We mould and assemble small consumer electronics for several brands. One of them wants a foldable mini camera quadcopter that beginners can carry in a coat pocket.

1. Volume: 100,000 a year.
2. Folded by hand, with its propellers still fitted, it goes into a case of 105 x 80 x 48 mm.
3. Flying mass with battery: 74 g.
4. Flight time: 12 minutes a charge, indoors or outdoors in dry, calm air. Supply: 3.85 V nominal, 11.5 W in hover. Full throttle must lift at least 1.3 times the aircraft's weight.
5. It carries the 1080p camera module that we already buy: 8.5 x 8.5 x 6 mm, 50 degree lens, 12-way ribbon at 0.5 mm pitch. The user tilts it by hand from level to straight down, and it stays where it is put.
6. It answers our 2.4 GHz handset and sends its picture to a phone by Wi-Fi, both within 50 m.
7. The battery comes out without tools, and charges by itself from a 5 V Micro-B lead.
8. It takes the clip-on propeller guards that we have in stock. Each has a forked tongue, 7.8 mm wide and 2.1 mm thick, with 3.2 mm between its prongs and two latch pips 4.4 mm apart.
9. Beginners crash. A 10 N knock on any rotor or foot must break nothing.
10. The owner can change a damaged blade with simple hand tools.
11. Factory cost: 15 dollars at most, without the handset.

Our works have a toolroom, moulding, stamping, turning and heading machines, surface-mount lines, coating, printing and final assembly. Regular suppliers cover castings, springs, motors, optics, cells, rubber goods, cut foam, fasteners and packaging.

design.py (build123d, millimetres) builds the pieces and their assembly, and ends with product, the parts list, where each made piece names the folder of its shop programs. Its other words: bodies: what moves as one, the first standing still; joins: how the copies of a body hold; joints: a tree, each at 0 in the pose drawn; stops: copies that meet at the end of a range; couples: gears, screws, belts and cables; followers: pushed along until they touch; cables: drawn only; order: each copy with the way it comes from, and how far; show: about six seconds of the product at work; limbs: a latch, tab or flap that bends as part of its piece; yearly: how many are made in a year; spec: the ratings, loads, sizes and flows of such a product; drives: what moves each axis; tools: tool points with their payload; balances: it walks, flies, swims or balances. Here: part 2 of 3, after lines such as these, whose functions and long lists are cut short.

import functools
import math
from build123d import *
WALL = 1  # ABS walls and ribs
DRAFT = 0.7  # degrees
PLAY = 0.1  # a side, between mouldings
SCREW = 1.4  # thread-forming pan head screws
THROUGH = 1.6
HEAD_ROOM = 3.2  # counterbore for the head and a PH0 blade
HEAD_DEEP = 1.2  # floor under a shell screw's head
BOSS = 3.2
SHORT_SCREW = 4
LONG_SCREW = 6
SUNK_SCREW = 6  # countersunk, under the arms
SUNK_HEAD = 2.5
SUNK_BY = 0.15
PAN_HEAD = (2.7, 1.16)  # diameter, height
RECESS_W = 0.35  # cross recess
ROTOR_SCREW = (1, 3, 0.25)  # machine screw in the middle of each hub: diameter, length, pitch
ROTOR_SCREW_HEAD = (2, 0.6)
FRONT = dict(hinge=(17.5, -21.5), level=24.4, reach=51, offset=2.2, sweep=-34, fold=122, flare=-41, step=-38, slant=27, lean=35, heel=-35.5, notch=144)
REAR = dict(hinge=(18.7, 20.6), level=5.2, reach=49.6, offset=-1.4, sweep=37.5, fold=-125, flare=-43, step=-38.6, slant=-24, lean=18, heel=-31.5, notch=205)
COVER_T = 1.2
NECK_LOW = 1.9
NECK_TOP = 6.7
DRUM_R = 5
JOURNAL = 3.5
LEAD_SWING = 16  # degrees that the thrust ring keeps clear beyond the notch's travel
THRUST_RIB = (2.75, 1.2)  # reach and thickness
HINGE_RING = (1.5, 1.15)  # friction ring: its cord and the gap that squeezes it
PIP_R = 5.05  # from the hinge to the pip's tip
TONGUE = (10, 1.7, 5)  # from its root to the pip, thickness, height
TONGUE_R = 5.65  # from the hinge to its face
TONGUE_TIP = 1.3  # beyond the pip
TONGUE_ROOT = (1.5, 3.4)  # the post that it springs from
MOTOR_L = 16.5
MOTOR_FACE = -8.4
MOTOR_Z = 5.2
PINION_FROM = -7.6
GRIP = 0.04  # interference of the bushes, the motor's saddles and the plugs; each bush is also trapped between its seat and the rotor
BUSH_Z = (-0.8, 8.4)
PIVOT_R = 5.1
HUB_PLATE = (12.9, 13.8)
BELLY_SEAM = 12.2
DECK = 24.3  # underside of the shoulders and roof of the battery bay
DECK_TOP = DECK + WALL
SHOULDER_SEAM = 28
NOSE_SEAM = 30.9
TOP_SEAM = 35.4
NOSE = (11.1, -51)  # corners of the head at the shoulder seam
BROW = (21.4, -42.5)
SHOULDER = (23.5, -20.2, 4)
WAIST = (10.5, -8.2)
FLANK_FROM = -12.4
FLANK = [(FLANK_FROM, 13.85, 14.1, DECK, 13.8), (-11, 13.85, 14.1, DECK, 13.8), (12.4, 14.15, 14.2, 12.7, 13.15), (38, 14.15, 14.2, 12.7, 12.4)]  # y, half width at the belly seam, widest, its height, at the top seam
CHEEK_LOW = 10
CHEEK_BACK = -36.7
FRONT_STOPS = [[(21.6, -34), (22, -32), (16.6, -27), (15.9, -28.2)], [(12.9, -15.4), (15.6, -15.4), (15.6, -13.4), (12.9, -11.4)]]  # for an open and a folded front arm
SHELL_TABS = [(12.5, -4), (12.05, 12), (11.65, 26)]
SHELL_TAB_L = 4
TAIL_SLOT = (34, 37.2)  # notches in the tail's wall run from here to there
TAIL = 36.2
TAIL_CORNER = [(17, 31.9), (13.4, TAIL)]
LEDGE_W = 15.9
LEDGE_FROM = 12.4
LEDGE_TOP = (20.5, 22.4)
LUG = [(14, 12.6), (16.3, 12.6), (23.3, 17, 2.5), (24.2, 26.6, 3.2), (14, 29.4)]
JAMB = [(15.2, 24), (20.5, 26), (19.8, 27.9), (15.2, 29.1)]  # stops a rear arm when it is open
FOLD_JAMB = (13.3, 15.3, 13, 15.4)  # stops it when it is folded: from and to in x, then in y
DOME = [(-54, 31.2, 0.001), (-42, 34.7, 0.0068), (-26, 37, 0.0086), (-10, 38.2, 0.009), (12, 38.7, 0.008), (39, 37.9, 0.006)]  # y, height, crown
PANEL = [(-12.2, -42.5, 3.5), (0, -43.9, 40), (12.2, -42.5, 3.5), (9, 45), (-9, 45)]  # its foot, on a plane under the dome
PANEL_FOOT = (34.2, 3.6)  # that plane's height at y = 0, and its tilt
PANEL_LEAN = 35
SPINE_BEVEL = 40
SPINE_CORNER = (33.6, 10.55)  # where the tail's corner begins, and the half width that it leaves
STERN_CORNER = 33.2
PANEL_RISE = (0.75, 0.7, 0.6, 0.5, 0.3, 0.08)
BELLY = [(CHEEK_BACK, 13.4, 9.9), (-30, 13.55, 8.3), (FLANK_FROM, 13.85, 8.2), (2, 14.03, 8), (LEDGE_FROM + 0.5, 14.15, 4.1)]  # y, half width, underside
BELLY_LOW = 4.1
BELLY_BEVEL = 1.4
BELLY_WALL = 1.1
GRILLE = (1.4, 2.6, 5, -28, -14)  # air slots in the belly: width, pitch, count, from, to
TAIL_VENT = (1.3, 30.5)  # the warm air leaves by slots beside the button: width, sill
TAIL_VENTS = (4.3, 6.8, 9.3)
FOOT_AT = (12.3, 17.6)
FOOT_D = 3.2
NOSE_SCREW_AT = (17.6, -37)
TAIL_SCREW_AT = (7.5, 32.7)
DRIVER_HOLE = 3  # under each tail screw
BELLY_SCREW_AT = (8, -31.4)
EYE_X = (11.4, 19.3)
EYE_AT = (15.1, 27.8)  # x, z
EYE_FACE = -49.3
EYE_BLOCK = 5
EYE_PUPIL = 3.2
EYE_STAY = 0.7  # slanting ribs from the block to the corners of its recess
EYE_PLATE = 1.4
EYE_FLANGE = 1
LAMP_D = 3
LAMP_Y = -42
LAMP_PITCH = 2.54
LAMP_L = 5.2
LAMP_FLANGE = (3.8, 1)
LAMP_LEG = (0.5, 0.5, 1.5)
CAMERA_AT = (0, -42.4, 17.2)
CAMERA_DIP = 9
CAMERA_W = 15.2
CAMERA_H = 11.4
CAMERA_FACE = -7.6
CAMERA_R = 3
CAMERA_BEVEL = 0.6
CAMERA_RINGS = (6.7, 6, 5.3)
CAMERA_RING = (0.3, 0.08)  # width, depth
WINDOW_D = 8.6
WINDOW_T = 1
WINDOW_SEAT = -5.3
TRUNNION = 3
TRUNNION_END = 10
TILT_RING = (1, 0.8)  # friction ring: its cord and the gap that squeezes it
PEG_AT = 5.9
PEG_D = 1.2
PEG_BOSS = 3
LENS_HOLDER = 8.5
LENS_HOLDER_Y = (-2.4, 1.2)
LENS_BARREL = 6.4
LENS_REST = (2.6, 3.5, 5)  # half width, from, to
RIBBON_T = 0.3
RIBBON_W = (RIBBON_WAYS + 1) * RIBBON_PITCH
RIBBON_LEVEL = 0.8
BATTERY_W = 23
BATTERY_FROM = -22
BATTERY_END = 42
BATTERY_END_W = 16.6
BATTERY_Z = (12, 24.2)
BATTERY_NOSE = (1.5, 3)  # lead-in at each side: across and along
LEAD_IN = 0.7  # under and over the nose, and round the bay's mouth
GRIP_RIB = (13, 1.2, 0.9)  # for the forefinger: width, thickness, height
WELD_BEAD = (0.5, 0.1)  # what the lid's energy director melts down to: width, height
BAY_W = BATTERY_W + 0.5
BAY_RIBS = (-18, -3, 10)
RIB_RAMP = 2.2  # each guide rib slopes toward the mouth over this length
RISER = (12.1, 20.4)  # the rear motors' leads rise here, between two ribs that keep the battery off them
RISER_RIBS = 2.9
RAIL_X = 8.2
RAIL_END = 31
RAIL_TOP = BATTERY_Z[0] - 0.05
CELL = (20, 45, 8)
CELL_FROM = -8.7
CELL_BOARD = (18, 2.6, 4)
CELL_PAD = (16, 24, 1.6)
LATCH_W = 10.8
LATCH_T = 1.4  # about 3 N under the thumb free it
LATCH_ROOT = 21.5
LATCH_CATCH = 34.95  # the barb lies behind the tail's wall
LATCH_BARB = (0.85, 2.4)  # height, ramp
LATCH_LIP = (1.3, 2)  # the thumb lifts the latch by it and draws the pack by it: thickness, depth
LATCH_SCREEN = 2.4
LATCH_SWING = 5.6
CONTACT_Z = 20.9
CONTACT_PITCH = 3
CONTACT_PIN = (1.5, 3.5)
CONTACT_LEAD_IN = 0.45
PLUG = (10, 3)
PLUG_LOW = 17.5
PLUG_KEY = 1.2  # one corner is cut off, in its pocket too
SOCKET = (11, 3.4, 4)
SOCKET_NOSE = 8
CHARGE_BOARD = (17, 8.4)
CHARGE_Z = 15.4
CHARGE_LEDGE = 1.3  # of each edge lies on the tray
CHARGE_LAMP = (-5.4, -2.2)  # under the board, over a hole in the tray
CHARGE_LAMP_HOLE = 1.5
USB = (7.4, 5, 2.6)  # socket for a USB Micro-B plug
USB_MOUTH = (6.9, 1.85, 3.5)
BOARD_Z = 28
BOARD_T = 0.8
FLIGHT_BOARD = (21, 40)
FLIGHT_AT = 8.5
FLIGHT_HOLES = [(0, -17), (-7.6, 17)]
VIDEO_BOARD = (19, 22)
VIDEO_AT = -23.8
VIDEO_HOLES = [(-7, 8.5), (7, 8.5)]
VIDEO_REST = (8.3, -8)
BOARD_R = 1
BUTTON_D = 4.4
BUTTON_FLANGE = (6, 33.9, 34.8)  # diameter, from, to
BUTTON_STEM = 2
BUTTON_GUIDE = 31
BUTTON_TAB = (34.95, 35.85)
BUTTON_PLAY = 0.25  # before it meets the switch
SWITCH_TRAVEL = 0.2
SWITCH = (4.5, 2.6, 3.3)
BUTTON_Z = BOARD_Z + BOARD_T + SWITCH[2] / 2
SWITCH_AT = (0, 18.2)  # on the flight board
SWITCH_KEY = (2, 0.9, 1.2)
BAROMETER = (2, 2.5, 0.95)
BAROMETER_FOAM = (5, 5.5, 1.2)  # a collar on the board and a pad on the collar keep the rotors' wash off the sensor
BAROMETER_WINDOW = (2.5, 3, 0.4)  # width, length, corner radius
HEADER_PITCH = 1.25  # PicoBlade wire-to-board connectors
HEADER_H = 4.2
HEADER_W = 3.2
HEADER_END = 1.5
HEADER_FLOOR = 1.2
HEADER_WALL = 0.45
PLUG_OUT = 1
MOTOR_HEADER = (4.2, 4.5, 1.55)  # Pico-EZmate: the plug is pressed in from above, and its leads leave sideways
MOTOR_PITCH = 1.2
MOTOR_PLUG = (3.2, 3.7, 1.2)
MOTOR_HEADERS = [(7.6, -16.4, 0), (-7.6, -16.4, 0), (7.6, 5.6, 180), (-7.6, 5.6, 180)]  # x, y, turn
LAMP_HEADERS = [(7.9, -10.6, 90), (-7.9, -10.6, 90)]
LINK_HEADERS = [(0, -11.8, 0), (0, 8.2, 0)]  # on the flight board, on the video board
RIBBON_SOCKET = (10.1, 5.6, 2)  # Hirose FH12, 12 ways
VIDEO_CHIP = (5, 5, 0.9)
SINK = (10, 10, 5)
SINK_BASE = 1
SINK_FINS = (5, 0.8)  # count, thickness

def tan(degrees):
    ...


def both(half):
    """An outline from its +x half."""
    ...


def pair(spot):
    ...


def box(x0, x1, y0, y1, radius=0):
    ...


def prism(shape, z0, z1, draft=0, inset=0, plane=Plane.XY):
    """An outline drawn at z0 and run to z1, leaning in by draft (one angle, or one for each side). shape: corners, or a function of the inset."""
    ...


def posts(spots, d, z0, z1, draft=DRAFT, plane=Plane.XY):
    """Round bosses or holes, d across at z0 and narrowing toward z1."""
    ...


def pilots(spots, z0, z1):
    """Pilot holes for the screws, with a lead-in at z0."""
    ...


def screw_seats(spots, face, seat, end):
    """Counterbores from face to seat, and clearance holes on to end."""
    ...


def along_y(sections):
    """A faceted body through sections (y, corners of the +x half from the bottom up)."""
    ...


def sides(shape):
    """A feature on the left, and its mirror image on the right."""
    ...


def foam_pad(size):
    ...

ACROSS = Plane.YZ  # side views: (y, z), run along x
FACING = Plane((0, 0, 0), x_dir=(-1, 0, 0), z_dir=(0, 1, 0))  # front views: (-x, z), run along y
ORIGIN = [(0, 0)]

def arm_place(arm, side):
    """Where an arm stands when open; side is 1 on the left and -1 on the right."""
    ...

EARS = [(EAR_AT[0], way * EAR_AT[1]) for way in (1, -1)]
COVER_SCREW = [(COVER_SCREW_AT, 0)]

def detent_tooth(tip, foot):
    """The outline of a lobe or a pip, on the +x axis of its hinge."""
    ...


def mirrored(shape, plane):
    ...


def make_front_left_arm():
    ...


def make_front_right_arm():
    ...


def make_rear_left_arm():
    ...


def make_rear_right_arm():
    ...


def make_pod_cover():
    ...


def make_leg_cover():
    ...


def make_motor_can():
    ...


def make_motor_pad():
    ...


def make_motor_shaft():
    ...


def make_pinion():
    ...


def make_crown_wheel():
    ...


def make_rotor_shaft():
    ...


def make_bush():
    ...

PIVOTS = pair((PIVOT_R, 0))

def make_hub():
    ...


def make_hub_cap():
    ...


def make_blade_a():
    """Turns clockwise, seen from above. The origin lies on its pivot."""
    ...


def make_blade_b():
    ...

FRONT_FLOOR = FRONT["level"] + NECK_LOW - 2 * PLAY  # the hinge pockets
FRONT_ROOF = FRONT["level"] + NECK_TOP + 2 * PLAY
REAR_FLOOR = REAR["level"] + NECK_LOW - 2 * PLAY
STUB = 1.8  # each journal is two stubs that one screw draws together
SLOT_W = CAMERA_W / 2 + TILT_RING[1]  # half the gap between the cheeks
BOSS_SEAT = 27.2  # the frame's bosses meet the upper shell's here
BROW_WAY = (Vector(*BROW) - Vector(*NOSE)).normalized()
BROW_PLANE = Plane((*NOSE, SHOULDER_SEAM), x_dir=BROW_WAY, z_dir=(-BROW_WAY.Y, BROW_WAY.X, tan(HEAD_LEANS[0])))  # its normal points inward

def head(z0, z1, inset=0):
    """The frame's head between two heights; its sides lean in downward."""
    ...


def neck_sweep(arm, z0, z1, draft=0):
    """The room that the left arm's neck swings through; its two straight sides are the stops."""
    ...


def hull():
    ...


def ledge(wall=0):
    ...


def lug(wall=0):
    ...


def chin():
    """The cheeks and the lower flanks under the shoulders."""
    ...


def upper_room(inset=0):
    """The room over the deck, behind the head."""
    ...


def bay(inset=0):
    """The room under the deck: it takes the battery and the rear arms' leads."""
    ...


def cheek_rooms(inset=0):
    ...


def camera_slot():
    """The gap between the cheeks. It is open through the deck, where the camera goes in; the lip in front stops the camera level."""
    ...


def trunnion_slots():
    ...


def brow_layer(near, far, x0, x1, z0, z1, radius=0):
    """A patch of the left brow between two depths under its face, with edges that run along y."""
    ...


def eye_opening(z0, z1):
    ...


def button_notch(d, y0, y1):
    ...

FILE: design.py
BOARD_BOSSES = [(x, y + FLIGHT_AT) for x, y in FLIGHT_HOLES] + [(x, y + VIDEO_AT) for x, y in VIDEO_HOLES]
BOARD_RESTS = [pair(BOARD_BOSSES[1])[1], *pair((VIDEO_REST[0], VIDEO_AT + VIDEO_REST[1]))]
PLUG_FROM = BATTERY_FROM - WALL - 0.1 - PLUG[1]
LEAD_SLOT = box(9, 12.45, RISER[1] - 2.3, RISER[1] + 2.3)
AIR_SLOT = box(-6, 6, PLUG_FROM - 5.6, PLUG_FROM - 2.2, 0.8)  # under the video board
PLUG_PLAN = [(PLUG_KEY - PLUG[0] / 2, PLUG_FROM), (PLUG[0] / 2, PLUG_FROM), (PLUG[0] / 2, PLUG_FROM + PLUG[1]), (-PLUG[0] / 2, PLUG_FROM + PLUG[1]), (-PLUG[0] / 2, PLUG_FROM + PLUG_KEY)]


def plug_pocket():
    """The plug drops in through the deck, one way round only, and the video board keeps it down."""
    half = (CONTACT_PITCH + CONTACT_PIN[0]) / 2 + 2 * PLAY
    pins = box(-half, half, PLUG_FROM + 1, PLUG_FROM + PLUG[1] + CONTACT_PIN[1] + 0.8)
    return [prism(PLUG_PLAN, PLUG_LOW, DECK_TOP + PLAY, -0.5, -0.03), prism(pins, CONTACT_Z - CONTACT_PIN[0], DECK_TOP + PLAY, -DRAFT)]


def guide_rib(y, wall, low, ramp=RIB_RAMP):
    face = BAY_W / 2 + 0.1
    return prism([(face, y - WALL / 2), (wall, y - WALL / 2), (wall, y + WALL / 2 + ramp), (face, y + WALL / 2)], low, DECK, -DRAFT)


def bay_mouth():
    """Bevels the roof and both sides of the bay's mouth."""
    half, sections = BAY_W / 2, []
    for y, more in ((TAIL - 2 * LEAD_IN, -0.05), (TAIL + PLAY, LEAD_IN)):
        sections.append((y, [(half + more + (DECK - CHEEK_LOW) * tan(DRAFT), CHEEK_LOW), (half + more, DECK + more)]))
    return along_y(sections)


def tail_vents():
    width, sill = TAIL_VENT
    return [s for x in TAIL_VENTS for s in sides(prism(box(x - width / 2, x + width / 2, TAIL_SLOT[0] + 0.5, TAIL_SLOT[1]), sill, TOP_SEAM + 1, -1))]


def lead_slots():
    """The rear motors' leads come up through the deck here."""
    return sides(prism(LEAD_SLOT, DECK - 0.1, BOARD_Z, (DRAFT, 12, DRAFT, DRAFT)))


def hinge_head(arm, roof):
    """The upper stub of a journal and the thrust ring round it, hanging from a roof. The ring is open toward the body, where the leads swing; there a rib of the stub bears instead."""
    spots, floor = pair(arm["hinge"]), arm["level"] + NECK_LOW - 2 * PLAY
    middle, half = arm["sweep"] + arm["notch"] + arm["fold"] / 2, abs(arm["fold"]) / 2 + LEAD_SWING
    rays = [Vector(*arm["hinge"]) + Vector(2 * DRUM_R, 0).rotate(Axis.Z, middle + k * half) for k in (-1, 0, 1)]
    with BuildPart() as stub:
        add(posts(spots, 2 * DRUM_R - 1.8, arm["level"] + NECK_TOP + 0.03, roof, -DRAFT))
        add(posts(spots, 2 * DRUM_R - 1.8 - 2 * WALL, roof, floor, -DRAFT), mode=Mode.SUBTRACT)
        add(sides(prism([arm["hinge"], *[(ray.X, ray.Y) for ray in rays]], roof, floor, -DRAFT)), mode=Mode.SUBTRACT)
        rib = prism(box(0, THRUST_RIB[0], -THRUST_RIB[1] / 2, THRUST_RIB[1] / 2), arm["level"] + NECK_TOP + 0.03, roof, -DRAFT)
        add(sides(rib.moved(Location((*arm["hinge"], 0), (0, 0, middle)))))
        add(posts(spots, JOURNAL - 0.08, floor + STUB + 0.3, roof, -DRAFT) + posts(spots, JOURNAL - 0.08, floor + STUB + 0.3, floor + STUB, 45))
        add(pilots(spots, floor + STUB, floor + LONG_SCREW - 0.1), mode=Mode.SUBTRACT)
    return stub.part


def hinge_foot(arm):
    """The lower stub of a journal."""
    floor = arm["level"] + NECK_LOW - 2 * PLAY
    return posts(pair(arm["hinge"]), JOURNAL, floor, floor + STUB - 0.3, 0) + posts(pair(arm["hinge"]), JOURNAL, floor + STUB - 0.3, floor + STUB, 45)


def tongue_place(arm):
    """The left tongue's own axes: the origin on the hinge, level with the tongue's underside, and +x toward the pip. It also gives the side of y on which the root lies."""
    return Location((*arm["hinge"], arm["level"] + NECK_LOW - 2 * PLAY), (0, 0, 180)), math.copysign(1, arm["fold"])


def tongue_plan(arm, grow=0):
    """The outline of the tongue and its pip; with grow, of the window under them."""
    length, thick, _ = TONGUE
    root = tongue_place(arm)[1]
    if grow:
        return box(PIP_R - grow, TONGUE_R + thick + grow, *sorted((root * length, -root * (TONGUE_TIP + grow))))
    pip = [(x, root * y) for x, y in detent_tooth(PIP_R, TONGUE_R)]
    return [(TONGUE_R, root * (length + PLAY)), *pip, (TONGUE_R, -root * TONGUE_TIP), (TONGUE_R + thick, -root * TONGUE_TIP), (TONGUE_R + thick, root * (length + PLAY))][::int(root)]


def tongues(arm, floor):
    """Both tongues, each with the post that it springs from."""
    (place, root), (length, thick, height), (deep, wide) = tongue_place(arm), TONGUE, TONGUE_ROOT
    back = TONGUE_R + thick
    post = prism(box(back - wide, back, *sorted((root * length, root * (length + deep)))), height, floor - place.position.Z, -0.5)
    return [s for solid in (prism(tongue_plan(arm), 0, height, 0.5), post) for s in sides(solid.moved(place))]


def tongue_windows(arm, low, draft=-DRAFT):
    """The mould forms each tongue's underside through a window in the floor."""
    place = tongue_place(arm)[0]
    return sides(prism(tongue_plan(arm, PLAY), 0, low - place.position.Z, draft).moved(place))


HINGE_SEAT = 0.7  # the hinge screws' heads bear this far under the pocket's floor
BELLY_SEAT = 10
LATCH_LOW = BATTERY_Z[0] + WALL - LATCH_T


def make_frame():
    with BuildPart() as shoulders:
        add(head(DECK, NOSE_SEAM))
        add(sides(prism(box(EYE_X[0], 30, -60, 0), SHOULDER_SEAM, 40)) + [prism(box(-30, 30, -45, 0), SHOULDER_SEAM, 40)], mode=Mode.SUBTRACT)
        add(head(DECK_TOP, NOSE_SEAM + 1, WALL + 0.1), mode=Mode.SUBTRACT)
        # Stop walls and a bearing pad in each front pocket
        add([wall for plan in FRONT_STOPS for wall in sides(prism(plan, DECK_TOP, SHOULDER_SEAM))])
        add(posts(pair(FRONT["hinge"]), 2 * DRUM_R - 1, DECK_TOP, FRONT_FLOOR))
        add([s for cut in neck_sweep(FRONT, FRONT_FLOOR, 40) for s in sides(cut)], mode=Mode.SUBTRACT)
    with BuildPart() as rear_journals:
        add(hinge_head(REAR, DECK))
        add(ledge(WALL / 2) + sides(lug(WALL / 2)) + prism(box(-30, 30, 0, TAIL), 0, BELLY_SEAM + 1), mode=Mode.INTERSECT)
    with BuildPart() as frame:
        add([hull(), chin()])
        add(shoulders.part)
        add([upper_room(), bay(), ledge(WALL), *sides(lug(WALL))], mode=Mode.SUBTRACT)
        # Camera mount
        add([camera_slot(), *cheek_rooms(), *trunnion_slots()], mode=Mode.SUBTRACT)
        # Seats for the eyes: an opening, room for the flange, and two pegs behind it
        add(eye_opening(DECK, 40), mode=Mode.SUBTRACT)
        add(sides(prism(eye_flange_room(), DECK_TOP, 40)), mode=Mode.SUBTRACT)
        add(posts(eye_pegs(), 1.4, DECK_TOP - 0.3, SHOULDER_SEAM))
        # Hinge journals
        add([*hinge_foot(FRONT), rear_journals.part])
        # Detent tongues of the front arms
        add(tongue_windows(FRONT, DECK - 0.1), mode=Mode.SUBTRACT)
        add(tongues(FRONT, DECK_TOP - 0.2))
        add(screw_seats(pair(FRONT["hinge"]), DECK - 1, FRONT_FLOOR - HINGE_SEAT, FRONT_ROOF), mode=Mode.SUBTRACT)
        # Bosses for the upper shell, the boards and the bottom cover
        shell_screws = pair(NOSE_SCREW_AT) + pair(TAIL_SCREW_AT)
        add(posts(shell_screws, HEAD_ROOM + 2 * WALL, DECK_TOP, BOSS_SEAT))
        add(screw_seats(shell_screws, DECK - 1, BOSS_SEAT - HEAD_DEEP, BOSS_SEAT + 1), mode=Mode.SUBTRACT)
        add(posts(BOARD_BOSSES, BOSS, DECK_TOP, BOARD_Z) + posts(BOARD_RESTS, 2, DECK_TOP, BOARD_Z))
        add(pilots(BOARD_BOSSES, BOARD_Z, DECK - 0.1), mode=Mode.SUBTRACT)
        add(posts(pair(BELLY_SCREW_AT), BOSS, BELLY_SEAT + WALL, DECK, -DRAFT))
        add(pilots(pair(BELLY_SCREW_AT), BELLY_SEAT + WALL, BELLY_SEAT + SHORT_SCREW + 2), mode=Mode.SUBTRACT)
        # Battery bay: ramped guide ribs, a flared mouth and the plug's pocket
        add([s for y in BAY_RIBS for s in sides(guide_rib(y, 13.3, BELLY_SEAM + 0.5))])
        add([s for y in (RISER[1] - RISER_RIBS, RISER[1] + RISER_RIBS) for s in sides(guide_rib(y, 13.1, LEDGE_TOP[0], WALL))])
        add(bay_mouth(), mode=Mode.SUBTRACT)
        add(prism(box(-PLUG[0] / 2 - 1.15, PLUG[0] / 2 + 1.15, PLUG_FROM - 1.15, BATTERY_FROM - 0.1), DECK, PLUG_LOW - WALL, 0.5, -0.07))
        add(plug_pocket(), mode=Mode.SUBTRACT)
        # Ways for the rear leads and for the cooling air
        add([*lead_slots(), prism(AIR_SLOT, DECK - 0.1, DECK_TOP + 0.1), *tail_vents()], mode=Mode.SUBTRACT)
        add(prism(box(-2.2, 2.2, BUTTON_GUIDE, BUTTON_GUIDE + WALL), BUTTON_Z + 0.6, DECK_TOP, -DRAFT))
        add([button_notch(BUTTON_D, *TAIL_SLOT), button_notch(BUTTON_STEM, BUTTON_GUIDE - 1, BUTTON_GUIDE + 2)], mode=Mode.SUBTRACT)
    return frame.part


def brow_spot(x, depth):
    """The point in plan at x that lies depth behind the left brow's face."""
    return x, NOSE[1] + (x - NOSE[0]) * BROW_WAY.Y / BROW_WAY.X + depth / BROW_WAY.X


def eye_flange_room():
    x0, x1 = EYE_X[0] - 0.9, EYE_X[1] + 0.7
    return [brow_spot(x0, EYE_PLATE + 0.3), brow_spot(x1, EYE_PLATE + 0.3), brow_spot(x1, 3), brow_spot(x0, 3)]


def eye_pegs():
    return [p for x in (EYE_X[0] + 0.4, EYE_X[1] - 0.4) for p in pair(brow_spot(x, EYE_PLATE + EYE_FLANGE + 1.15))]


def dome(sink=0, rises=(0,) * len(DOME)):
    """All that lies under the crowned top of the body."""
    sections = []
    for (y, height, crown), rise in zip(DOME, rises):
        top, half = height + rise - sink, 27
        edge = top - crown * half ** 2
        arch = Edge.make_bezier((half, y, edge), (0, y, 2 * top - edge), (-half, y, edge))
        sections.append(Face(Wire([arch, *Wire.make_polygon([(-half, y, edge), (-half, y, 15), (half, y, 15), (half, y, edge)], close=False).edges()])))
    with BuildPart() as solid:
        loft(sections)
    return solid.part


def canopy(wall=0):
    """The upper shell as a solid; with wall, the room inside."""
    tail = TAIL - tan(DRAFT) * (TOP_SEAM - BELLY_SEAM)
    spine = both([(FLANK[0][4] + 0.05, FLANK_FROM - 2), (FLANK[-1][4] + 0.1, SPINE_CORNER[0]), (SPINE_CORNER[1], tail)])
    with BuildPart() as solid:
        add(prism(both([(NOSE[0] + 0.1, NOSE[1] - 0.6), (BROW[0], BROW[1] - 0.1), SHOULDER, WAIST]), SHOULDER_SEAM - 2 * wall, 42, DRAFT, wall))
        with BuildPart(mode=Mode.ADD):
            add(prism(spine, TOP_SEAM - 2 * wall, 42, DRAFT, wall))
            add(along_y([(y, [(x - rise * tan(SPINE_BEVEL) - wall / math.cos(math.radians(SPINE_BEVEL)), TOP_SEAM + rise) for rise in (-5, 6)]) for y, x in ((FLANK_FROM - 3, FLANK[0][4] + 0.3), (FLANK[-1][0], FLANK[-1][4] + 0.1))]), mode=Mode.INTERSECT)
        add(dome(wall), mode=Mode.INTERSECT)
    return solid.part


def under_canopy():
    """All that lies below the upper shell's stepped lower edge."""
    pocket = [s for cut in neck_sweep(FRONT, 20, FRONT_ROOF) for s in sides(cut)]
    return [prism(box(-40, 40, -70, 60), 0, SHOULDER_SEAM), prism(box(-EYE_X[1] - 0.05, EYE_X[1] + 0.05, -70, -41), 0, NOSE_SEAM),
            prism(box(-40, 40, -25, 60), 0, FRONT_ROOF), prism(box(-14.15, 14.15, FLANK_FROM - PLAY, 60), 0, TOP_SEAM), *pocket]


def make_upper_shell():
    y, z = CAMERA_AT[1:]
    with BuildPart() as panel:
        add(dome(0, PANEL_RISE))
        add(prism(PANEL, 0, 7, PANEL_LEAN, 0, Plane.XY.offset(PANEL_FOOT[0]).rotated((PANEL_FOOT[1], 0, 0))), mode=Mode.INTERSECT)
        add(prism(box(-20, 20, -60, TAIL - 0.45), 30, 45), mode=Mode.INTERSECT)
    with BuildPart() as fittings:
        # Journals, screw bosses, and the prongs that keep the camera's trunnions down
        add(hinge_head(FRONT, 40))
        add(posts(pair(NOSE_SCREW_AT) + pair(TAIL_SCREW_AT), BOSS, BOSS_SEAT, 40, -DRAFT))
        add(pilots(pair(NOSE_SCREW_AT) + pair(TAIL_SCREW_AT), BOSS_SEAT, BOSS_SEAT + 3.8), mode=Mode.SUBTRACT)
        add(sides(prism(box(SLOT_W + 0.15, SLOT_W + 1.15, y - 1.3, y + 1.3), z + TRUNNION / 2 + PLAY, 40, -DRAFT)))
        # Tabs that locate the shell between the flanks
        add([s for x, at in SHELL_TABS for s in sides(prism(box(x - WALL, x - 0.05, at - SHELL_TAB_L / 2, at + SHELL_TAB_L / 2), TOP_SEAM - 1.3, 40, -DRAFT))])
        add(canopy(WALL / 2) + prism(box(-22, 22, -50, 0), 0, 31) + prism(box(-13, 13, 0, 34), 0, TOP_SEAM), mode=Mode.INTERSECT)
    with BuildPart() as shell:
        add(canopy())
        add(panel.part)
        add([canopy(WALL), *under_canopy()], mode=Mode.SUBTRACT)
        add(fittings.part)
        add(button_tab())
    return shell.part

def button_tab():
    """Closes the notch over the power button."""
    with BuildPart() as tab:
        add(prism(box(-BUTTON_D / 2, BUTTON_D / 2, *BUTTON_TAB), BUTTON_Z + 0.8, TOP_SEAM + 0.5, -DRAFT))
        add(posts([(0, BUTTON_Z)], BUTTON_D + 2 * PLAY, *TAIL_SLOT, 0, FACING), mode=Mode.SUBTRACT)
    return tab.part


def belly(wall=0):
    """The bottom cover as a solid; with wall, the room inside."""
    top = BELLY_SEAM + wall
    rows = [(y + wall * (y == CHEEK_BACK), x, z) for y, x, z in BELLY] + [(LEDGE_FROM + 3, *BELLY[-1][1:])]
    section = lambda x, z: [(x - BELLY_BEVEL - 0.5 * wall, z + wall * 1.05), (x - 0.15 - wall, z + BELLY_BEVEL + 0.4 * wall), (x - wall, top)]
    with BuildPart() as stern:
        add(prism(both([(LEDGE_W, LEDGE_FROM), (LEDGE_W, STERN_CORNER), TAIL_CORNER[1]]), BELLY_SEAM, BELLY_LOW + wall, 1.5, wall))
        if not wall:
            chamfer(stern.faces().sort_by(Axis.Z)[0].edges().group_by(Axis.Y)[1:][0] + stern.faces().sort_by(Axis.Z)[0].edges().filter_by(lambda e: e.center().Y > 30), 0.6)
    with BuildPart() as solid:
        add(along_y([(y, section(x, z + 0.02 * (y > LEDGE_FROM))) for y, x, z in rows]))
        add(stern.part)
    return solid.part


def bay_sill():
    """The mouth of the battery bay: a sill with a lead-in, lower in the middle, where the latch crosses it."""
    inner, lip = TAIL_SLOT[0], TAIL - LEAD_IN + 2 * PLAY
    step = lambda half, z: prism([(inner, z), (lip, z), (TAIL + 1, z - 1 - LEAD_IN + 2 * PLAY), (TAIL + 1, BELLY_SEAM + 1), (inner, BELLY_SEAM + 1)], -half, half, plane=ACROSS)
    return [step(BAY_W / 2 + LEAD_IN, RAIL_TOP), step(LATCH_W / 2 + WALL, LATCH_LOW - 0.05)]


def grille():
    width, pitch, count, front, back = GRILLE
    return [prism(box(x - width / 2, x + width / 2, front, back, width / 2 - 0.05), BELLY_SEAT, BELLY_LOW, -DRAFT) for x in ((k - (count - 1) / 2) * pitch for k in range(count))]


def make_bottom_cover():
    with BuildPart() as ribs:
        # Rails under the battery, with a ramp at their rear ends
        add(sides(prism(box(RAIL_X - BELLY_WALL / 2, RAIL_X + BELLY_WALL / 2, BATTERY_FROM, RAIL_END), RAIL_TOP, 0, -DRAFT)))
        add(prism([(RAIL_END - RIB_RAMP, RAIL_TOP), (RAIL_END + 1, RAIL_TOP - WALL), (RAIL_END + 1, RAIL_TOP)], -20, 20, plane=ACROSS), mode=Mode.SUBTRACT)
        add(posts(pair(BELLY_SCREW_AT), HEAD_ROOM + 2 * WALL, BELLY_SEAT + WALL, 0, -DRAFT))
        add(belly(WALL / 2), mode=Mode.INTERSECT)
    with BuildPart() as cover:
        add(belly())
        # Lower lugs of the rear hinges, and a foot beside each
        add(sides(prism([(p[0] - 1.5 * (p[0] < LEDGE_W), p[1] + 0.2 * (p[1] < 13), *p[2:]) for p in LUG], REAR_FLOOR, BELLY_LOW + 0.05, 14, 0.3)))
        add(sides(prism(JAMB, BELLY_SEAM, BELLY_LOW + 0.6, 1.5)))
        add(belly(BELLY_WALL), mode=Mode.SUBTRACT)
        inner, outer, front, back = FOLD_JAMB
        add(sides(prism(box(inner, outer, front, back + WALL), BELLY_SEAM, BELLY_LOW + 0.6, -DRAFT)))
        add(sides(prism(box(inner - WALL / 2, LEDGE_W, back, REAR["hinge"][1]), REAR_FLOOR, BELLY_SEAM + 1, -DRAFT)), mode=Mode.SUBTRACT)
        add([s for cut in neck_sweep(REAR, REAR_FLOOR, BELLY_SEAM + 1, -DRAFT) for s in sides(cut)], mode=Mode.SUBTRACT)
        add(hinge_foot(REAR))
        add(posts(pair(FOOT_AT), FOOT_D, BELLY_LOW + 0.5, 0.4, 5) + posts(pair(FOOT_AT), FOOT_D - 2 * tan(5) * (BELLY_LOW + 0.1), 0.4, 0, 45))
        add(ribs.part)
        # The front wall rises between the cheeks and stops the camera when it looks straight down
        add(prism(box(-5, 5, CAMERA_AT[1] + CAMERA_H / 2 - 0.04, CHEEK_BACK + WALL + 0.2), BELLY[0][2] + WALL / 2, CAMERA_AT[2] - 3.4))
        # Detent tongues of the rear arms, and the grille that lets the cooling air in
        add([*tongue_windows(REAR, BELLY_LOW - 1), *grille()], mode=Mode.SUBTRACT)
        add(tongues(REAR, BELLY_LOW + WALL))
        add(screw_seats(pair(REAR["hinge"]), 0, REAR_FLOOR - HINGE_SEAT, BELLY_SEAM) + screw_seats(pair(BELLY_SCREW_AT), 0, BELLY_SEAT, BELLY_SEAM), mode=Mode.SUBTRACT)
        add(posts(pair(TAIL_SCREW_AT), DRIVER_HOLE, BELLY_LOW + BELLY_WALL + 0.2, 0, -DRAFT), mode=Mode.SUBTRACT)
        add(bay_sill(), mode=Mode.SUBTRACT)
    return cover.part


@functools.cache
def make_left_eye():
    x, z = EYE_AT
    spot = [(-x, z)]
    half = EYE_BLOCK / 2
    with BuildPart() as block:
        add(prism(box(-x - half, -x + half, z - half, z + half, 1.2), EYE_FACE, LAMP_Y - 1, -1, plane=FACING))
        add(prism(box(-30, 30, -30, 30), -10, EYE_PLATE, plane=BROW_PLANE), mode=Mode.INTERSECT)
    with BuildPart() as stays:
        with BuildSketch(FACING.offset(EYE_FACE + 0.6)):
            with Locations(*spot), PolarLocations(0, 2, 45, 180):
                Rectangle(3 * EYE_BLOCK, EYE_STAY)
        extrude(amount=LAMP_Y - EYE_FACE)
        add(brow_layer(0.05, 0.6, EYE_X[0] + 0.3, EYE_X[1] - 0.6, DECK + 0.3, NOSE_SEAM - 0.4), mode=Mode.INTERSECT)
    with BuildPart() as eye:
        add(brow_layer(0, EYE_PLATE, *EYE_X, DECK, NOSE_SEAM - 0.05, 0.8))
        add(brow_layer(-1, 0.4, EYE_X[0] + 0.5, EYE_X[1] - 0.9, DECK + 0.55, NOSE_SEAM - 0.65, 0.9), mode=Mode.SUBTRACT)
        add(block.part)
        add(stays.part)
        # Flange behind the frame's wall
        add(brow_layer(EYE_PLATE, EYE_PLATE + EYE_FLANGE, EYE_X[0] - 0.8, EYE_X[1] + 0.6, DECK_TOP + 0.03, NOSE_SEAM - 0.3))
        add(posts(spot, EYE_PUPIL, EYE_FACE, EYE_FACE + 0.9, 3, FACING), mode=Mode.SUBTRACT)
        add(posts(spot, LAMP_D + PLAY, LAMP_Y, EYE_FACE + 2, 0, FACING), mode=Mode.SUBTRACT)
    return eye.part


def make_right_eye():
    return mirrored(make_left_eye(), Plane.YZ)


def make_lamp():
    with BuildPart() as lamp:
        Cylinder(LAMP_D / 2, LAMP_L, align=(Align.CENTER, Align.CENTER, Align.MIN))
        fillet(lamp.edges().group_by(Axis.Z)[-1], 1.4)
        Cylinder(LAMP_FLANGE[0] / 2, LAMP_FLANGE[1], align=(Align.CENTER, Align.CENTER, Align.MIN))
        with Locations(*pair((LAMP_PITCH / 2, 0))):
            Box(*LAMP_LEG, align=(Align.CENTER, Align.CENTER, Align.MAX))
    return lamp.part


# ================================================================ camera head
CAMERA_RIM = box(-CAMERA_W / 2, CAMERA_W / 2, -CAMERA_H / 2, CAMERA_H / 2, CAMERA_R)
PEGS = pair((PEG_AT, 0))


def half_trunnions(way):
    with BuildPart() as pins:
        add(posts(ORIGIN, TRUNNION, CAMERA_W / 2 - 0.5, TRUNNION_END, 0, ACROSS))
        chamfer(pins.edges().group_by(Axis.X)[-1], 0.3)
        split(bisect_by=FACING, keep=Keep.TOP if way > 0 else Keep.BOTTOM)
    return sides(pins.part)


def make_camera_front():
    with BuildPart() as front:
        add(prism(CAMERA_RIM, 0, CAMERA_FACE, DRAFT, plane=FACING))
        chamfer(front.faces().sort_by(Axis.Y)[0].edges(), CAMERA_BEVEL)
        # Fine rings on the face, to each side of the window
        with BuildSketch(FACING.offset(CAMERA_FACE)):
            for r in CAMERA_RINGS:
                Circle(r)
                Circle(r - CAMERA_RING[0], mode=Mode.SUBTRACT)
            Rectangle(CAMERA_W, CAMERA_H - 2.6, mode=Mode.INTERSECT)
        extrude(amount=CAMERA_RING[1], mode=Mode.SUBTRACT)
        add(prism(CAMERA_RIM, 0, CAMERA_FACE + 1.2, DRAFT, WALL, FACING), mode=Mode.SUBTRACT)
        # Window seat, rests for the lens holder and sockets for the pegs
        add(posts(ORIGIN, WINDOW_D + 2 * WALL, CAMERA_FACE + 1, WINDOW_SEAT + WALL, 0, FACING))
        half, near, far = LENS_REST
        add([prism(box(-half, half, *sorted((way * near, way * far))), LENS_HOLDER_Y[0], CAMERA_FACE + 1, -DRAFT, plane=FACING) for way in (1, -1)])
        add([prism(box(-half, half, *sorted((way * (LENS_HOLDER / 2 + 0.03), way * far))), -0.2, LENS_HOLDER_Y[0] - 0.5, plane=FACING) for way in (1, -1)])
        add(posts(PEGS, PEG_BOSS, 0, CAMERA_FACE + 1, -DRAFT, FACING))
        add(posts(PEGS, PEG_D + PLAY, 0, -2.8, 0, FACING), mode=Mode.SUBTRACT)
        add(posts(ORIGIN, WINDOW_D + 0.1, WINDOW_SEAT, CAMERA_FACE - 1, -2, FACING) + posts(ORIGIN, LENS_BARREL + 2 * PLAY, CAMERA_FACE, 0, 0, FACING), mode=Mode.SUBTRACT)
        add(half_trunnions(-1))
    return front.part


def camera_barrel(wall=0):
    with BuildPart() as barrel:
        add(prism(CAMERA_RIM, 0, CAMERA_H, DRAFT, wall, FACING))
        add(prism([(-0.3, -CAMERA_H / 2 + wall - 0.01), (CAMERA_H / 2 - wall, -CAMERA_H / 2 + wall + 0.05, CAMERA_H / 2 - wall - 0.1),
                   (CAMERA_H / 2 - wall, CAMERA_H / 2 - wall - 0.05, CAMERA_H / 2 - wall - 0.1), (-0.3, CAMERA_H / 2 - wall + 0.01)], -10, 10, plane=ACROSS), mode=Mode.INTERSECT)
    return barrel.part


def make_camera_back():
    with BuildPart() as back:
        add(camera_barrel())
        add(camera_barrel(WALL), mode=Mode.SUBTRACT)
        # Pegs, ribs behind the lens holder and the ribbon's slot
        add(posts(PEGS, PEG_BOSS - 0.4, 0, CAMERA_H / 2 - 0.6, -DRAFT, FACING) + posts(PEGS, PEG_D, 0, -2, 0, FACING) + posts(PEGS, PEG_D, -2, -2.3, 35, FACING))
        add(sides(prism(box(3.65, 4.6, -1, 1), LENS_HOLDER_Y[1] + 0.03, CAMERA_H / 2 - 0.5, -DRAFT, plane=FACING)))
        add(prism(box(-RIBBON_W / 2 - 0.3, RIBBON_W / 2 + 0.3, RIBBON_LEVEL - 1.1, RIBBON_LEVEL + 1.1), 2, CAMERA_H, plane=FACING), mode=Mode.SUBTRACT)
        add(half_trunnions(1))
    return back.part


def make_camera_window():
    with BuildPart() as window:
        Cylinder(WINDOW_D / 2, WINDOW_T, align=(Align.CENTER, Align.CENTER, Align.MIN))
    return window.part


def make_lens_module():
    half = LENS_HOLDER / 2
    with BuildPart() as lens:
        add(prism(box(-half, half, -half, half, 1.6), *LENS_HOLDER_Y, plane=FACING))
        add(posts(ORIGIN, LENS_BARREL, LENS_HOLDER_Y[0], WINDOW_SEAT + 0.2, 0, FACING))
        add(posts(ORIGIN, 4.4, WINDOW_SEAT + 0.2, WINDOW_SEAT + 0.9, 58, FACING), mode=Mode.SUBTRACT)
    return lens.part


# ================================================================ battery module
TRAY_PLAN = both([(BATTERY_W / 2 - BATTERY_NOSE[0], BATTERY_FROM, 0.8), (BATTERY_W / 2, BATTERY_FROM + BATTERY_NOSE[1]), (BATTERY_W / 2, TAIL), (BATTERY_END_W / 2, BATTERY_END, 1)])
LID_LOW = BATTERY_Z[1] - WALL
TRAY_TOP = LID_LOW - WELD_BEAD[1]
TRAY_FLOOR = BATTERY_Z[0] + WALL
CELL_Z = TRAY_FLOOR + CELL_PAD[2]
CHARGE_AT = BATTERY_FROM + WALL + PLAY + CHARGE_BOARD[1] / 2
LATCH_SLOT = LATCH_W / 2 + WALL


def tray_notches():
    """In the nose for the two sockets, and in the far end for the latch."""
    return [prism(box(-SOCKET_NOSE / 2, SOCKET_NOSE / 2, BATTERY_FROM - 1, BATTERY_FROM + WALL + 0.3), CHARGE_Z + BOARD_T - PLAY, TRAY_TOP + 1, -0.5, -0.03),
            prism(box(-LATCH_SLOT, LATCH_SLOT, BATTERY_END - 2 * WALL, BATTERY_END + 1), TRAY_FLOOR - WALL / 2, TRAY_TOP + 1, -0.5)]


def nose_bevel(z, up):
    return prism([(BATTERY_FROM - LEAD_IN, z - up * 2 * LEAD_IN), (BATTERY_FROM + 2 * LEAD_IN, z + up * LEAD_IN), (BATTERY_FROM - LEAD_IN, z + up * LEAD_IN)][::up], -20, 20, plane=ACROSS)


def make_battery_tray():
    half, back = CHARGE_BOARD[0] / 2, CHARGE_AT + CHARGE_BOARD[1] / 2 + 0.05
    (barb, ramp), (lip, deep) = LATCH_BARB, LATCH_LIP
    with BuildPart() as seat:
        # A ledge under each edge of the charge board, a rib beside it and a stop behind it
        add(prism(box(half - CHARGE_LEDGE, BATTERY_W / 2 - WALL / 2, CHARGE_AT - WALL / 2, CHARGE_AT + WALL / 2), CHARGE_Z, TRAY_FLOOR, -DRAFT))
        add(prism(box(half + PLAY, BATTERY_W / 2 - WALL / 2, CHARGE_AT - WALL / 2, CHARGE_AT + WALL / 2), CHARGE_Z + 2 * BOARD_T, CHARGE_Z, -DRAFT))
        add(prism(box(half - 2 * CHARGE_LEDGE, BATTERY_W / 2 - WALL / 2, back, back + WALL), CHARGE_Z + 2 * BOARD_T, TRAY_FLOOR, -0.5))
    with BuildPart() as tray:
        add(prism(TRAY_PLAN, TRAY_TOP, BATTERY_Z[0], DRAFT))
        add([prism(TRAY_PLAN, TRAY_TOP, TRAY_FLOOR, DRAFT, WALL), nose_bevel(BATTERY_Z[0], -1), *tray_notches()], mode=Mode.SUBTRACT)
        add(sides(seat.part))
        add(posts([(CHARGE_LAMP[0], CHARGE_AT + CHARGE_LAMP[1])], CHARGE_LAMP_HOLE, BATTERY_Z[0], TRAY_FLOOR, 0), mode=Mode.SUBTRACT)
        # Latch: a tongue in a slot of the floor, with a ramped barb, and a lip for the thumb outside the tail
        add(prism(box(-LATCH_SLOT, LATCH_SLOT, LATCH_ROOT, BATTERY_END + 1), BATTERY_Z[0], TRAY_FLOOR), mode=Mode.SUBTRACT)
        add(prism([(LATCH_ROOT - ramp, BATTERY_Z[0]), (LATCH_ROOT - 0.5, LATCH_LOW), (LATCH_CATCH - ramp, LATCH_LOW), (LATCH_CATCH - 0.4, LATCH_LOW - barb), (LATCH_CATCH, LATCH_LOW - barb),
                   (LATCH_CATCH, LATCH_LOW), (BATTERY_END - lip - PLAY, LATCH_LOW), (BATTERY_END - lip, LATCH_LOW - deep, 0.4), (BATTERY_END - PLAY, LATCH_LOW - deep, 0.4),
                   (BATTERY_END, TRAY_FLOOR), (LATCH_ROOT - ramp, TRAY_FLOOR)], -LATCH_W / 2, LATCH_W / 2, plane=ACROSS))
        # A screen on the tongue hides the cell behind the gap that it needs
        add(prism(box(-LATCH_W / 2, LATCH_W / 2, BATTERY_END - 2.6 * WALL, BATTERY_END - 1.6 * WALL), TRAY_FLOOR, TRAY_FLOOR + LATCH_SCREEN, DRAFT))
    return tray.part


def weld_seam(width, height, draft=0):
    """A ridge under the lid, along the middle of each side wall of the tray."""
    x = BATTERY_W / 2 - WALL / 2
    return sides(prism(box(x - width / 2, x + width / 2, BATTERY_FROM + BATTERY_NOSE[1] + 0.5, TAIL - 0.5), LID_LOW, LID_LOW - height, draft))


def bare_lid():
    back = BATTERY_FROM + WALL + SOCKET[1] + 0.15
    wide, thick, high = GRIP_RIB
    with BuildPart() as lid:
        add(prism(TRAY_PLAN, LID_LOW, BATTERY_Z[1], 2))
        add(nose_bevel(BATTERY_Z[1], 1), mode=Mode.SUBTRACT)
        # A lip along each side locates it for welding
        add(sides(prism(box(BATTERY_W / 2 - 2 * WALL - 0.05, BATTERY_W / 2 - WALL - 0.05, BATTERY_FROM + BATTERY_NOSE[1] + 0.5, TAIL - 0.5), LID_LOW, TRAY_TOP - 0.5, 2)))
        # Two legs back the socket and keep the charge board down
        add(sides(prism(box(SOCKET_NOSE / 2 + 0.5, CHARGE_BOARD[0] / 2 - 0.5, back, back + WALL), CHARGE_Z + BOARD_T + 0.03, LID_LOW, -0.5)))
        # The end wall closes the latch's notch; it also ends the latch's travel, and keeps it off the cell
        lift = (BATTERY_END - 2 * PLAY - LATCH_ROOT) * tan(LATCH_SWING)
        add(prism(box(PLAY - LATCH_SLOT, LATCH_SLOT - PLAY, BATTERY_END - WALL - 2 * PLAY, BATTERY_END - 2 * PLAY), TRAY_FLOOR + lift, LID_LOW, -0.5))
        # Rib for the forefinger
        add(prism(box(-wide / 2, wide / 2, BATTERY_END - thick - 2 * PLAY, BATTERY_END - 2 * PLAY, 0.5), BATTERY_Z[1], BATTERY_Z[1] + high, 8))
    return lid.part


def make_battery_lid():
    with BuildPart() as lid:
        add(bare_lid())
        add(weld_seam(*WELD_BEAD))
    return lid.part


def make_charge_board():
    with BuildPart() as board:
        with BuildSketch():
            RectangleRounded(*CHARGE_BOARD, BOARD_R)
        extrude(amount=BOARD_T)
    return board.part


def make_usb_socket():
    """USB Micro-B; its mouth faces -y."""
    wide, high, deep = USB_MOUTH
    middle = USB[2] / 2
    with BuildPart() as socket:
        Box(*USB, align=(Align.CENTER, Align.MIN, Align.MIN))
        add(prism(both([(wide / 2 - 0.75, middle - high / 2), (wide / 2, middle - high / 2 + 0.75), (wide / 2, middle + high / 2, 0.3)]), 0, deep, plane=FACING), mode=Mode.SUBTRACT)
        add(prism(box(-2.5, 2.5, middle, middle + 0.6), 0.8, deep, plane=FACING))
    return socket.part


def make_cell():
    with BuildPart() as cell:
        Box(*CELL, align=(Align.CENTER, Align.MIN, Align.MIN))
        fillet(cell.edges().filter_by(Axis.Y), 2)
        # Protection board under its tape
        with Locations((0, 0, CELL[2] / 2)):
            Box(*CELL_BOARD, align=(Align.CENTER, Align.MAX, Align.CENTER))
    return cell.part


def make_cell_pad():
    return foam_pad(CELL_PAD)


CONTACTS = pair((CONTACT_PITCH / 2, 0))


def make_battery_socket():
    with BuildPart() as socket:
        Box(SOCKET_NOSE, WALL + 0.1, SOCKET[2], align=(Align.CENTER, Align.MIN, Align.CENTER))
        with Locations((0, WALL + 0.05, 0)):
            Box(*SOCKET, align=(Align.CENTER, Align.MIN, Align.CENTER))
        add(posts(CONTACTS, CONTACT_PIN[0] + 0.04, 0, CONTACT_PIN[1], 0, FACING), mode=Mode.SUBTRACT)
        add(posts(CONTACTS, CONTACT_PIN[0] + 2 * CONTACT_LEAD_IN, 0, CONTACT_LEAD_IN, 45, FACING), mode=Mode.SUBTRACT)
    return socket.part


def make_battery_plug():
    with BuildPart() as plug:
        add(prism(PLUG_PLAN, PLUG_LOW, BOARD_Z - 0.05))
        add(posts([(x, CONTACT_Z) for x, _ in CONTACTS], CONTACT_PIN[0], PLUG_FROM + PLUG[1], PLUG_FROM + PLUG[1] + CONTACT_PIN[1] + 0.5, 0, FACING))
        chamfer(plug.edges().group_by(Axis.Y)[-1] + plug.edges().group_by(Axis.Z)[0], 0.3)
    return plug.part


# ================================================================ boards and small parts
def bare_board(size, holes):
    with BuildPart() as board:
        with BuildSketch():
            RectangleRounded(*size, BOARD_R)
            with Locations(*holes):
                Circle(THROUGH / 2, mode=Mode.SUBTRACT)
        extrude(amount=BOARD_T)
    return board.part


def make_flight_board():
    return bare_board(FLIGHT_BOARD, FLIGHT_HOLES)


def make_video_board():
    return bare_board(VIDEO_BOARD, VIDEO_HOLES)


def make_power_button():
    d, inner, outer = BUTTON_FLANGE
    with BuildPart() as button:
        add(posts(ORIGIN, BUTTON_D, outer, TAIL + 0.3, DRAFT, FACING))
        fillet(button.edges().group_by(Axis.Y)[-1], 0.4)
        add(posts(ORIGIN, d, outer, inner, 2, FACING) + posts(ORIGIN, BUTTON_STEM, inner, FLIGHT_AT + SWITCH_AT[1] + SWITCH[1] / 2 + SWITCH_KEY[1] + BUTTON_PLAY, DRAFT, FACING))
    return button.part


def make_switch_body():
    with BuildPart() as switch:
        Box(*SWITCH, align=(Align.CENTER, Align.CENTER, Align.MIN))
        with Locations((0, SWITCH[1] / 2, BUTTON_Z - BOARD_Z - BOARD_T)):
            Box(SWITCH_KEY[0] + 0.1, 2 * (1 + SWITCH_TRAVEL), SWITCH_KEY[2] + 0.1, mode=Mode.SUBTRACT)
    return switch.part


def make_switch_key():
    with BuildPart() as key:
        with Locations((0, SWITCH[1] / 2 - 1, BUTTON_Z - BOARD_Z - BOARD_T)):
            Box(SWITCH_KEY[0], SWITCH_KEY[1] + 1, SWITCH_KEY[2], align=(Align.CENTER, Align.MIN, Align.CENTER))
    return key.part


def make_barometer():
    with BuildPart() as sensor:
        Box(*BAROMETER, align=(Align.CENTER, Align.CENTER, Align.MIN))
    return sensor.part


def make_barometer_collar():
    with BuildPart() as collar:
        add(foam_pad(BAROMETER_FOAM))
        with BuildSketch():
            RectangleRounded(*BAROMETER_WINDOW)
        extrude(amount=BAROMETER_FOAM[2], mode=Mode.SUBTRACT)
    return collar.part


def make_barometer_foam():
    return foam_pad(BAROMETER_FOAM)


def make_header(poles):
    """Upright shrouded header, keyed by a slot in one wall."""
    length = (poles - 1) * HEADER_PITCH + 2 * HEADER_END
    with BuildPart() as header:
        Box(length, HEADER_W, HEADER_H, align=(Align.CENTER, Align.CENTER, Align.MIN))
        with Locations((0, 0, HEADER_FLOOR)):
            Box(length - 2 * HEADER_WALL, HEADER_W - 2 * HEADER_WALL, HEADER_H, align=(Align.CENTER, Align.CENTER, Align.MIN), mode=Mode.SUBTRACT)
            Box(1.1, HEADER_W, HEADER_H, align=(Align.CENTER, Align.MIN, Align.MIN), mode=Mode.SUBTRACT)
    return header.part


def make_lead_plug(poles):
    length = (poles - 1) * HEADER_PITCH + 2 * HEADER_END
    with BuildPart() as plug:
        with Locations((0, 0, HEADER_FLOOR)):
            Box(length - 2 * HEADER_WALL + GRIP, HEADER_W - 2 * HEADER_WALL + GRIP, HEADER_H - HEADER_FLOOR, align=(Align.CENTER, Align.CENTER, Align.MIN))
            Box(1, HEADER_W / 2, HEADER_H - HEADER_FLOOR, align=(Align.CENTER, Align.MIN, Align.MIN))
        with Locations((0, 0, HEADER_H)):
            Box(length, HEADER_W - 0.6, PLUG_OUT, align=(Align.CENTER, Align.CENTER, Align.MIN))
    return plug.part


def make_motor_header():
    """An open tray, keyed by a slot in its back wall; the leads leave toward -y."""
    with BuildPart() as header:
        Box(*MOTOR_HEADER, align=(Align.CENTER, Align.CENTER, Align.MIN))
        with Locations((0, 0, MOTOR_HEADER[2])):
            Box(*MOTOR_PLUG, align=(Align.CENTER, Align.CENTER, Align.MAX), mode=Mode.SUBTRACT)
            Box(1.1, MOTOR_HEADER[1], MOTOR_PLUG[2], align=(Align.CENTER, Align.MIN, Align.MAX), mode=Mode.SUBTRACT)
            Box(2 * MOTOR_PITCH, MOTOR_HEADER[1], 1, align=(Align.CENTER, Align.MAX, Align.MAX), mode=Mode.SUBTRACT)
    return header.part


def make_motor_plug():
    with BuildPart() as plug:
        with Locations((0, 0, MOTOR_HEADER[2])):
            Box(MOTOR_PLUG[0] + GRIP, MOTOR_PLUG[1] + GRIP, MOTOR_PLUG[2], align=(Align.CENTER, Align.CENTER, Align.MAX))
            Box(1, MOTOR_HEADER[1] / 2, MOTOR_PLUG[2], align=(Align.CENTER, Align.MIN, Align.MAX))
    return plug.part


def make_video_chip():
    with BuildPart() as chip:
        Box(*VIDEO_CHIP, align=(Align.CENTER, Align.CENTER, Align.MIN))
    return chip.part


def make_heat_sink():
    """Its fins run along the air's way, from nose to tail."""
    count, thick = SINK_FINS
    with BuildPart() as sink:
        Box(*SINK[:2], SINK_BASE, align=(Align.CENTER, Align.CENTER, Align.MIN))
        with GridLocations((SINK[0] - thick) / (count - 1), 0, count, 1):
            Box(thick, *SINK[1:], align=(Align.CENTER, Align.CENTER, Align.MIN))
    return sink.part


def make_ribbon_socket():
    with BuildPart() as socket:
        Box(*RIBBON_SOCKET, align=(Align.CENTER, Align.CENTER, Align.MIN))
        with Locations((0, -RIBBON_SOCKET[1] / 2, RIBBON_SOCKET[2] / 2)):
            Box(RIBBON_W + 0.1, RIBBON_SOCKET[1], RIBBON_T + PLAY, mode=Mode.SUBTRACT)
    return socket.part


def make_screw(length):
    """Pan head thread-forming screw, cross recess PH0."""
    d, height = PAN_HEAD
    with BuildPart() as screw:
        with BuildSketch(Plane.XZ):
            Polygon((0, -length), (0.15, -length), (SCREW / 2, 1.12 - length), (SCREW / 2, 0), (d / 2, 0), (d / 2, height - 0.49), (d / 2 - 0.4, height), (0, height), align=None)
        revolve(axis=Axis.Z)
        with Locations((0, 0, height)), PolarLocations(0, 2, angular_range=180):
            Box(1.5, RECESS_W, SCREW, mode=Mode.SUBTRACT)
    return screw.part


def make_rotor_screw():
    """Pan head machine screw, cross recess PH00."""
    (d, length, _), (across, height) = ROTOR_SCREW, ROTOR_SCREW_HEAD
    with BuildPart() as screw:
        with BuildSketch(Plane.XZ):
            Polygon((0, -length), (d / 2 - 0.15, -length), (d / 2, 0.15 - length), (d / 2, 0), (across / 2, 0), (across / 2, height - 0.25), (across / 2 - 0.25, height), (0, height), align=None)
        revolve(axis=Axis.Z)
        with Locations((0, 0, height)), PolarLocations(0, 2, angular_range=180):
            Box(1.2, RECESS_W, 0.8, mode=Mode.SUBTRACT)
    return screw.part


def make_sunk_screw():
    """Countersunk thread-forming screw, cross recess PH0."""
    with BuildPart() as screw:
        with BuildSketch(Plane.XZ):
            Polygon((0, -SUNK_SCREW), (0.4, -SUNK_SCREW), (SCREW / 2, 0.5 - SUNK_SCREW), (SCREW / 2, (SCREW - SUNK_HEAD) / 2), (SUNK_HEAD / 2, 0), (0, 0), align=None)
        revolve(axis=Axis.Z)
        with PolarLocations(0, 2, angular_range=180):
            Box(1.3, RECESS_W, 0.9, mode=Mode.SUBTRACT)
    return screw.part


def make_ring(bore, cord):
    with BuildPart() as ring:
        Torus((bore + cord) / 2, cord / 2)
    return ring.part


# ================================================================ places
# Front left, front right, rear left, rear right: arm, side, hand (1: blades A, clockwise) and the hub's angle on its arm
ROTORS = [(FRONT, 1, 1, -4), (FRONT, -1, -1, -10), (REAR, 1, -1, 0), (REAR, -1, 1, 0)]
BLADE_SWINGS = [(88, 84), (87, 96), (90, 89), (83, 87)]
ARM_PLACES = [arm_place(arm, side) for arm, side, hand, turn in ROTORS]
HUB_PLACES = [place * Rot(0, 0, rotor[3]) for place, rotor in zip(ARM_PLACES, ROTORS)]
MOTOR_PLACES = [place * Location((MOTOR_FACE, 0, MOTOR_Z), (0, 90, 0)) for place in ARM_PLACES]
UP = Rot(180, 0, 0)  # a screw that is driven upward


def blade_places(hand):
    return [place * Rot(0, 0, turn) * Location((PIVOT_R, 0, 0), (0, 0, hand * swing))
            for place, rotor, swings in zip(HUB_PLACES, ROTORS, BLADE_SWINGS) if rotor[2] == hand for turn, swing in zip((0, 180), swings)]


FLIGHT_TOP = Pos(0, FLIGHT_AT, BOARD_Z + BOARD_T)
VIDEO_TOP = Pos(0, VIDEO_AT, BOARD_Z + BOARD_T)
CAMERA_PLACE = Location(CAMERA_AT, (CAMERA_DIP, 0, 0))
CHARGE_TOP = Pos(0, CHARGE_AT, CHARGE_Z + BOARD_T)
MOTOR_HEADER_PLACES, HEADER_PLACES = ([FLIGHT_TOP * Location((x, y, 0), (0, 0, turn)) for x, y, turn in spots] for spots in (MOTOR_HEADERS, LAMP_HEADERS))
LINK_PLACES = [board * Location((x, y, 0), (0, 0, turn)) for board, (x, y, turn) in zip((FLIGHT_TOP, VIDEO_TOP), LINK_HEADERS)]
LAMP_PLACES = [Location((x, LAMP_Y, z), (90, 0, 0)) for x, z in pair(EYE_AT)]
COVER_SCREWS = [place * Pos(*spot, SUNK_BY) * UP for place in ARM_PLACES for spot in EARS + COVER_SCREW]
HUB_SCREWS = [place * Pos(*spot, HUB_PLATE[0]) * UP for place in HUB_PLACES for spot in PIVOTS]
BOARD_SCREWS = [Pos(*spot, BOARD_Z + BOARD_T) for spot in BOARD_BOSSES]

SHELL_SCREWS = [Pos(*spot, BOSS_SEAT - HEAD_DEEP) * UP for spot in pair(NOSE_SCREW_AT) + pair(TAIL_SCREW_AT)]
BELLY_SCREWS = [Pos(*spot, BELLY_SEAT) * UP for spot in pair(BELLY_SCREW_AT)]
HINGE_FLOORS = [Pos(side * arm["hinge"][0], arm["hinge"][1], arm["level"] + NECK_LOW - 2 * PLAY) for arm, side, *_ in ROTORS]

if __name__ == "__main__":
    short_screw, long_screw, sunk_screw = make_screw(SHORT_SCREW), make_screw(LONG_SCREW), make_sunk_screw()
    leg_cover, pod_cover, motor_can, motor_shaft = make_leg_cover(), make_pod_cover(), make_motor_can(), make_motor_shaft()
    motor_pad, pinion, crown_wheel, rotor_shaft, bush = make_motor_pad(), make_pinion(), make_crown_wheel(), make_rotor_shaft(), make_bush()
    hub, hub_cap, blade_a, blade_b = make_hub(), make_hub_cap(), make_blade_a(), make_blade_b()
    rotor_screw, motor_header, motor_plug = make_rotor_screw(), make_motor_header(), make_motor_plug()
    hinge_ring, camera_ring, lamp = make_ring(JOURNAL, HINGE_RING[0]), make_ring(TRUNNION, TILT_RING[0]), make_lamp()
    header, lead_plug, link_header, link_plug = make_header(2), make_lead_plug(2), make_header(3), make_lead_plug(3)
    assembly = Compound(children=[
        Location() * make_frame(),  # Frame-1
        Location() * make_upper_shell(),  # Upper shell-1
        Location() * make_bottom_cover(),  # Bottom cover-1
        Location() * make_left_eye(),  # Left eye-1
        Location() * make_right_eye(),  # Right eye-1
        *[place * lamp for place in LAMP_PLACES],  # Lamp
        ARM_PLACES[0] * make_front_left_arm(),  # Front left arm-1
        ARM_PLACES[1] * make_front_right_arm(),  # Front right arm-1
        ARM_PLACES[2] * make_rear_left_arm(),  # Rear left arm-1
        ARM_PLACES[3] * make_rear_right_arm(),  # Rear right arm-1
        *[place * leg_cover for place in ARM_PLACES[:2]],  # Leg cover
        *[place * pod_cover for place in ARM_PLACES[2:]],  # Pod cover
        *[floor * Pos(0, 0, HINGE_RING[1] / 2) * hinge_ring for floor in HINGE_FLOORS],  # Hinge ring
        *[place * motor_can for place in MOTOR_PLACES],  # Motor can
        *[place * motor_shaft for place in MOTOR_PLACES],  # Motor shaft
        *[place * Pos(MOTOR_FACE - MOTOR_L / 2, 0, COVER_T) * motor_pad for place in ARM_PLACES],  # Motor pad
        *[place * Pos(0, 0, PINION_FROM - MOTOR_FACE) * pinion for place in MOTOR_PLACES],  # Pinion
        *[place * crown_wheel for place in ARM_PLACES],  # Crown wheel
        *[place * rotor_shaft for place in HUB_PLACES],  # Rotor shaft
        *[place * Pos(0, 0, z) * bush for place in ARM_PLACES for z in BUSH_Z],  # Bush
        *[place * hub for place in HUB_PLACES],  # Hub
        *[place * hub_cap for place in HUB_PLACES],  # Hub cap
        *[place * blade_a for place in blade_places(1)],  # Blade A
        *[place * blade_b for place in blade_places(-1)],  # Blade B
        CAMERA_PLACE * make_camera_front(),  # Camera front-1
        CAMERA_PLACE * make_camera_back(),  # Camera back-1
        CAMERA_PLACE * Location((0, WINDOW_SEAT, 0), (90, 0, 0)) * make_camera_window(),  # Camera window-1
        CAMERA_PLACE * make_lens_module(),  # Lens module-1
        *[CAMERA_PLACE * Location((side * (CAMERA_W + TILT_RING[1]) / 2, 0, 0), (0, 90, 0)) * camera_ring for side in (1, -1)],  # Camera ring
        Location() * make_battery_tray(),  # Battery tray-1
        Location() * make_battery_lid(),  # Battery lid-1
        Pos(0, CELL_FROM, CELL_Z) * make_cell(),  # Cell-1
        Pos(0, CELL_FROM + 2 + CELL_PAD[1] / 2, TRAY_FLOOR) * make_cell_pad(),  # Cell pad-1
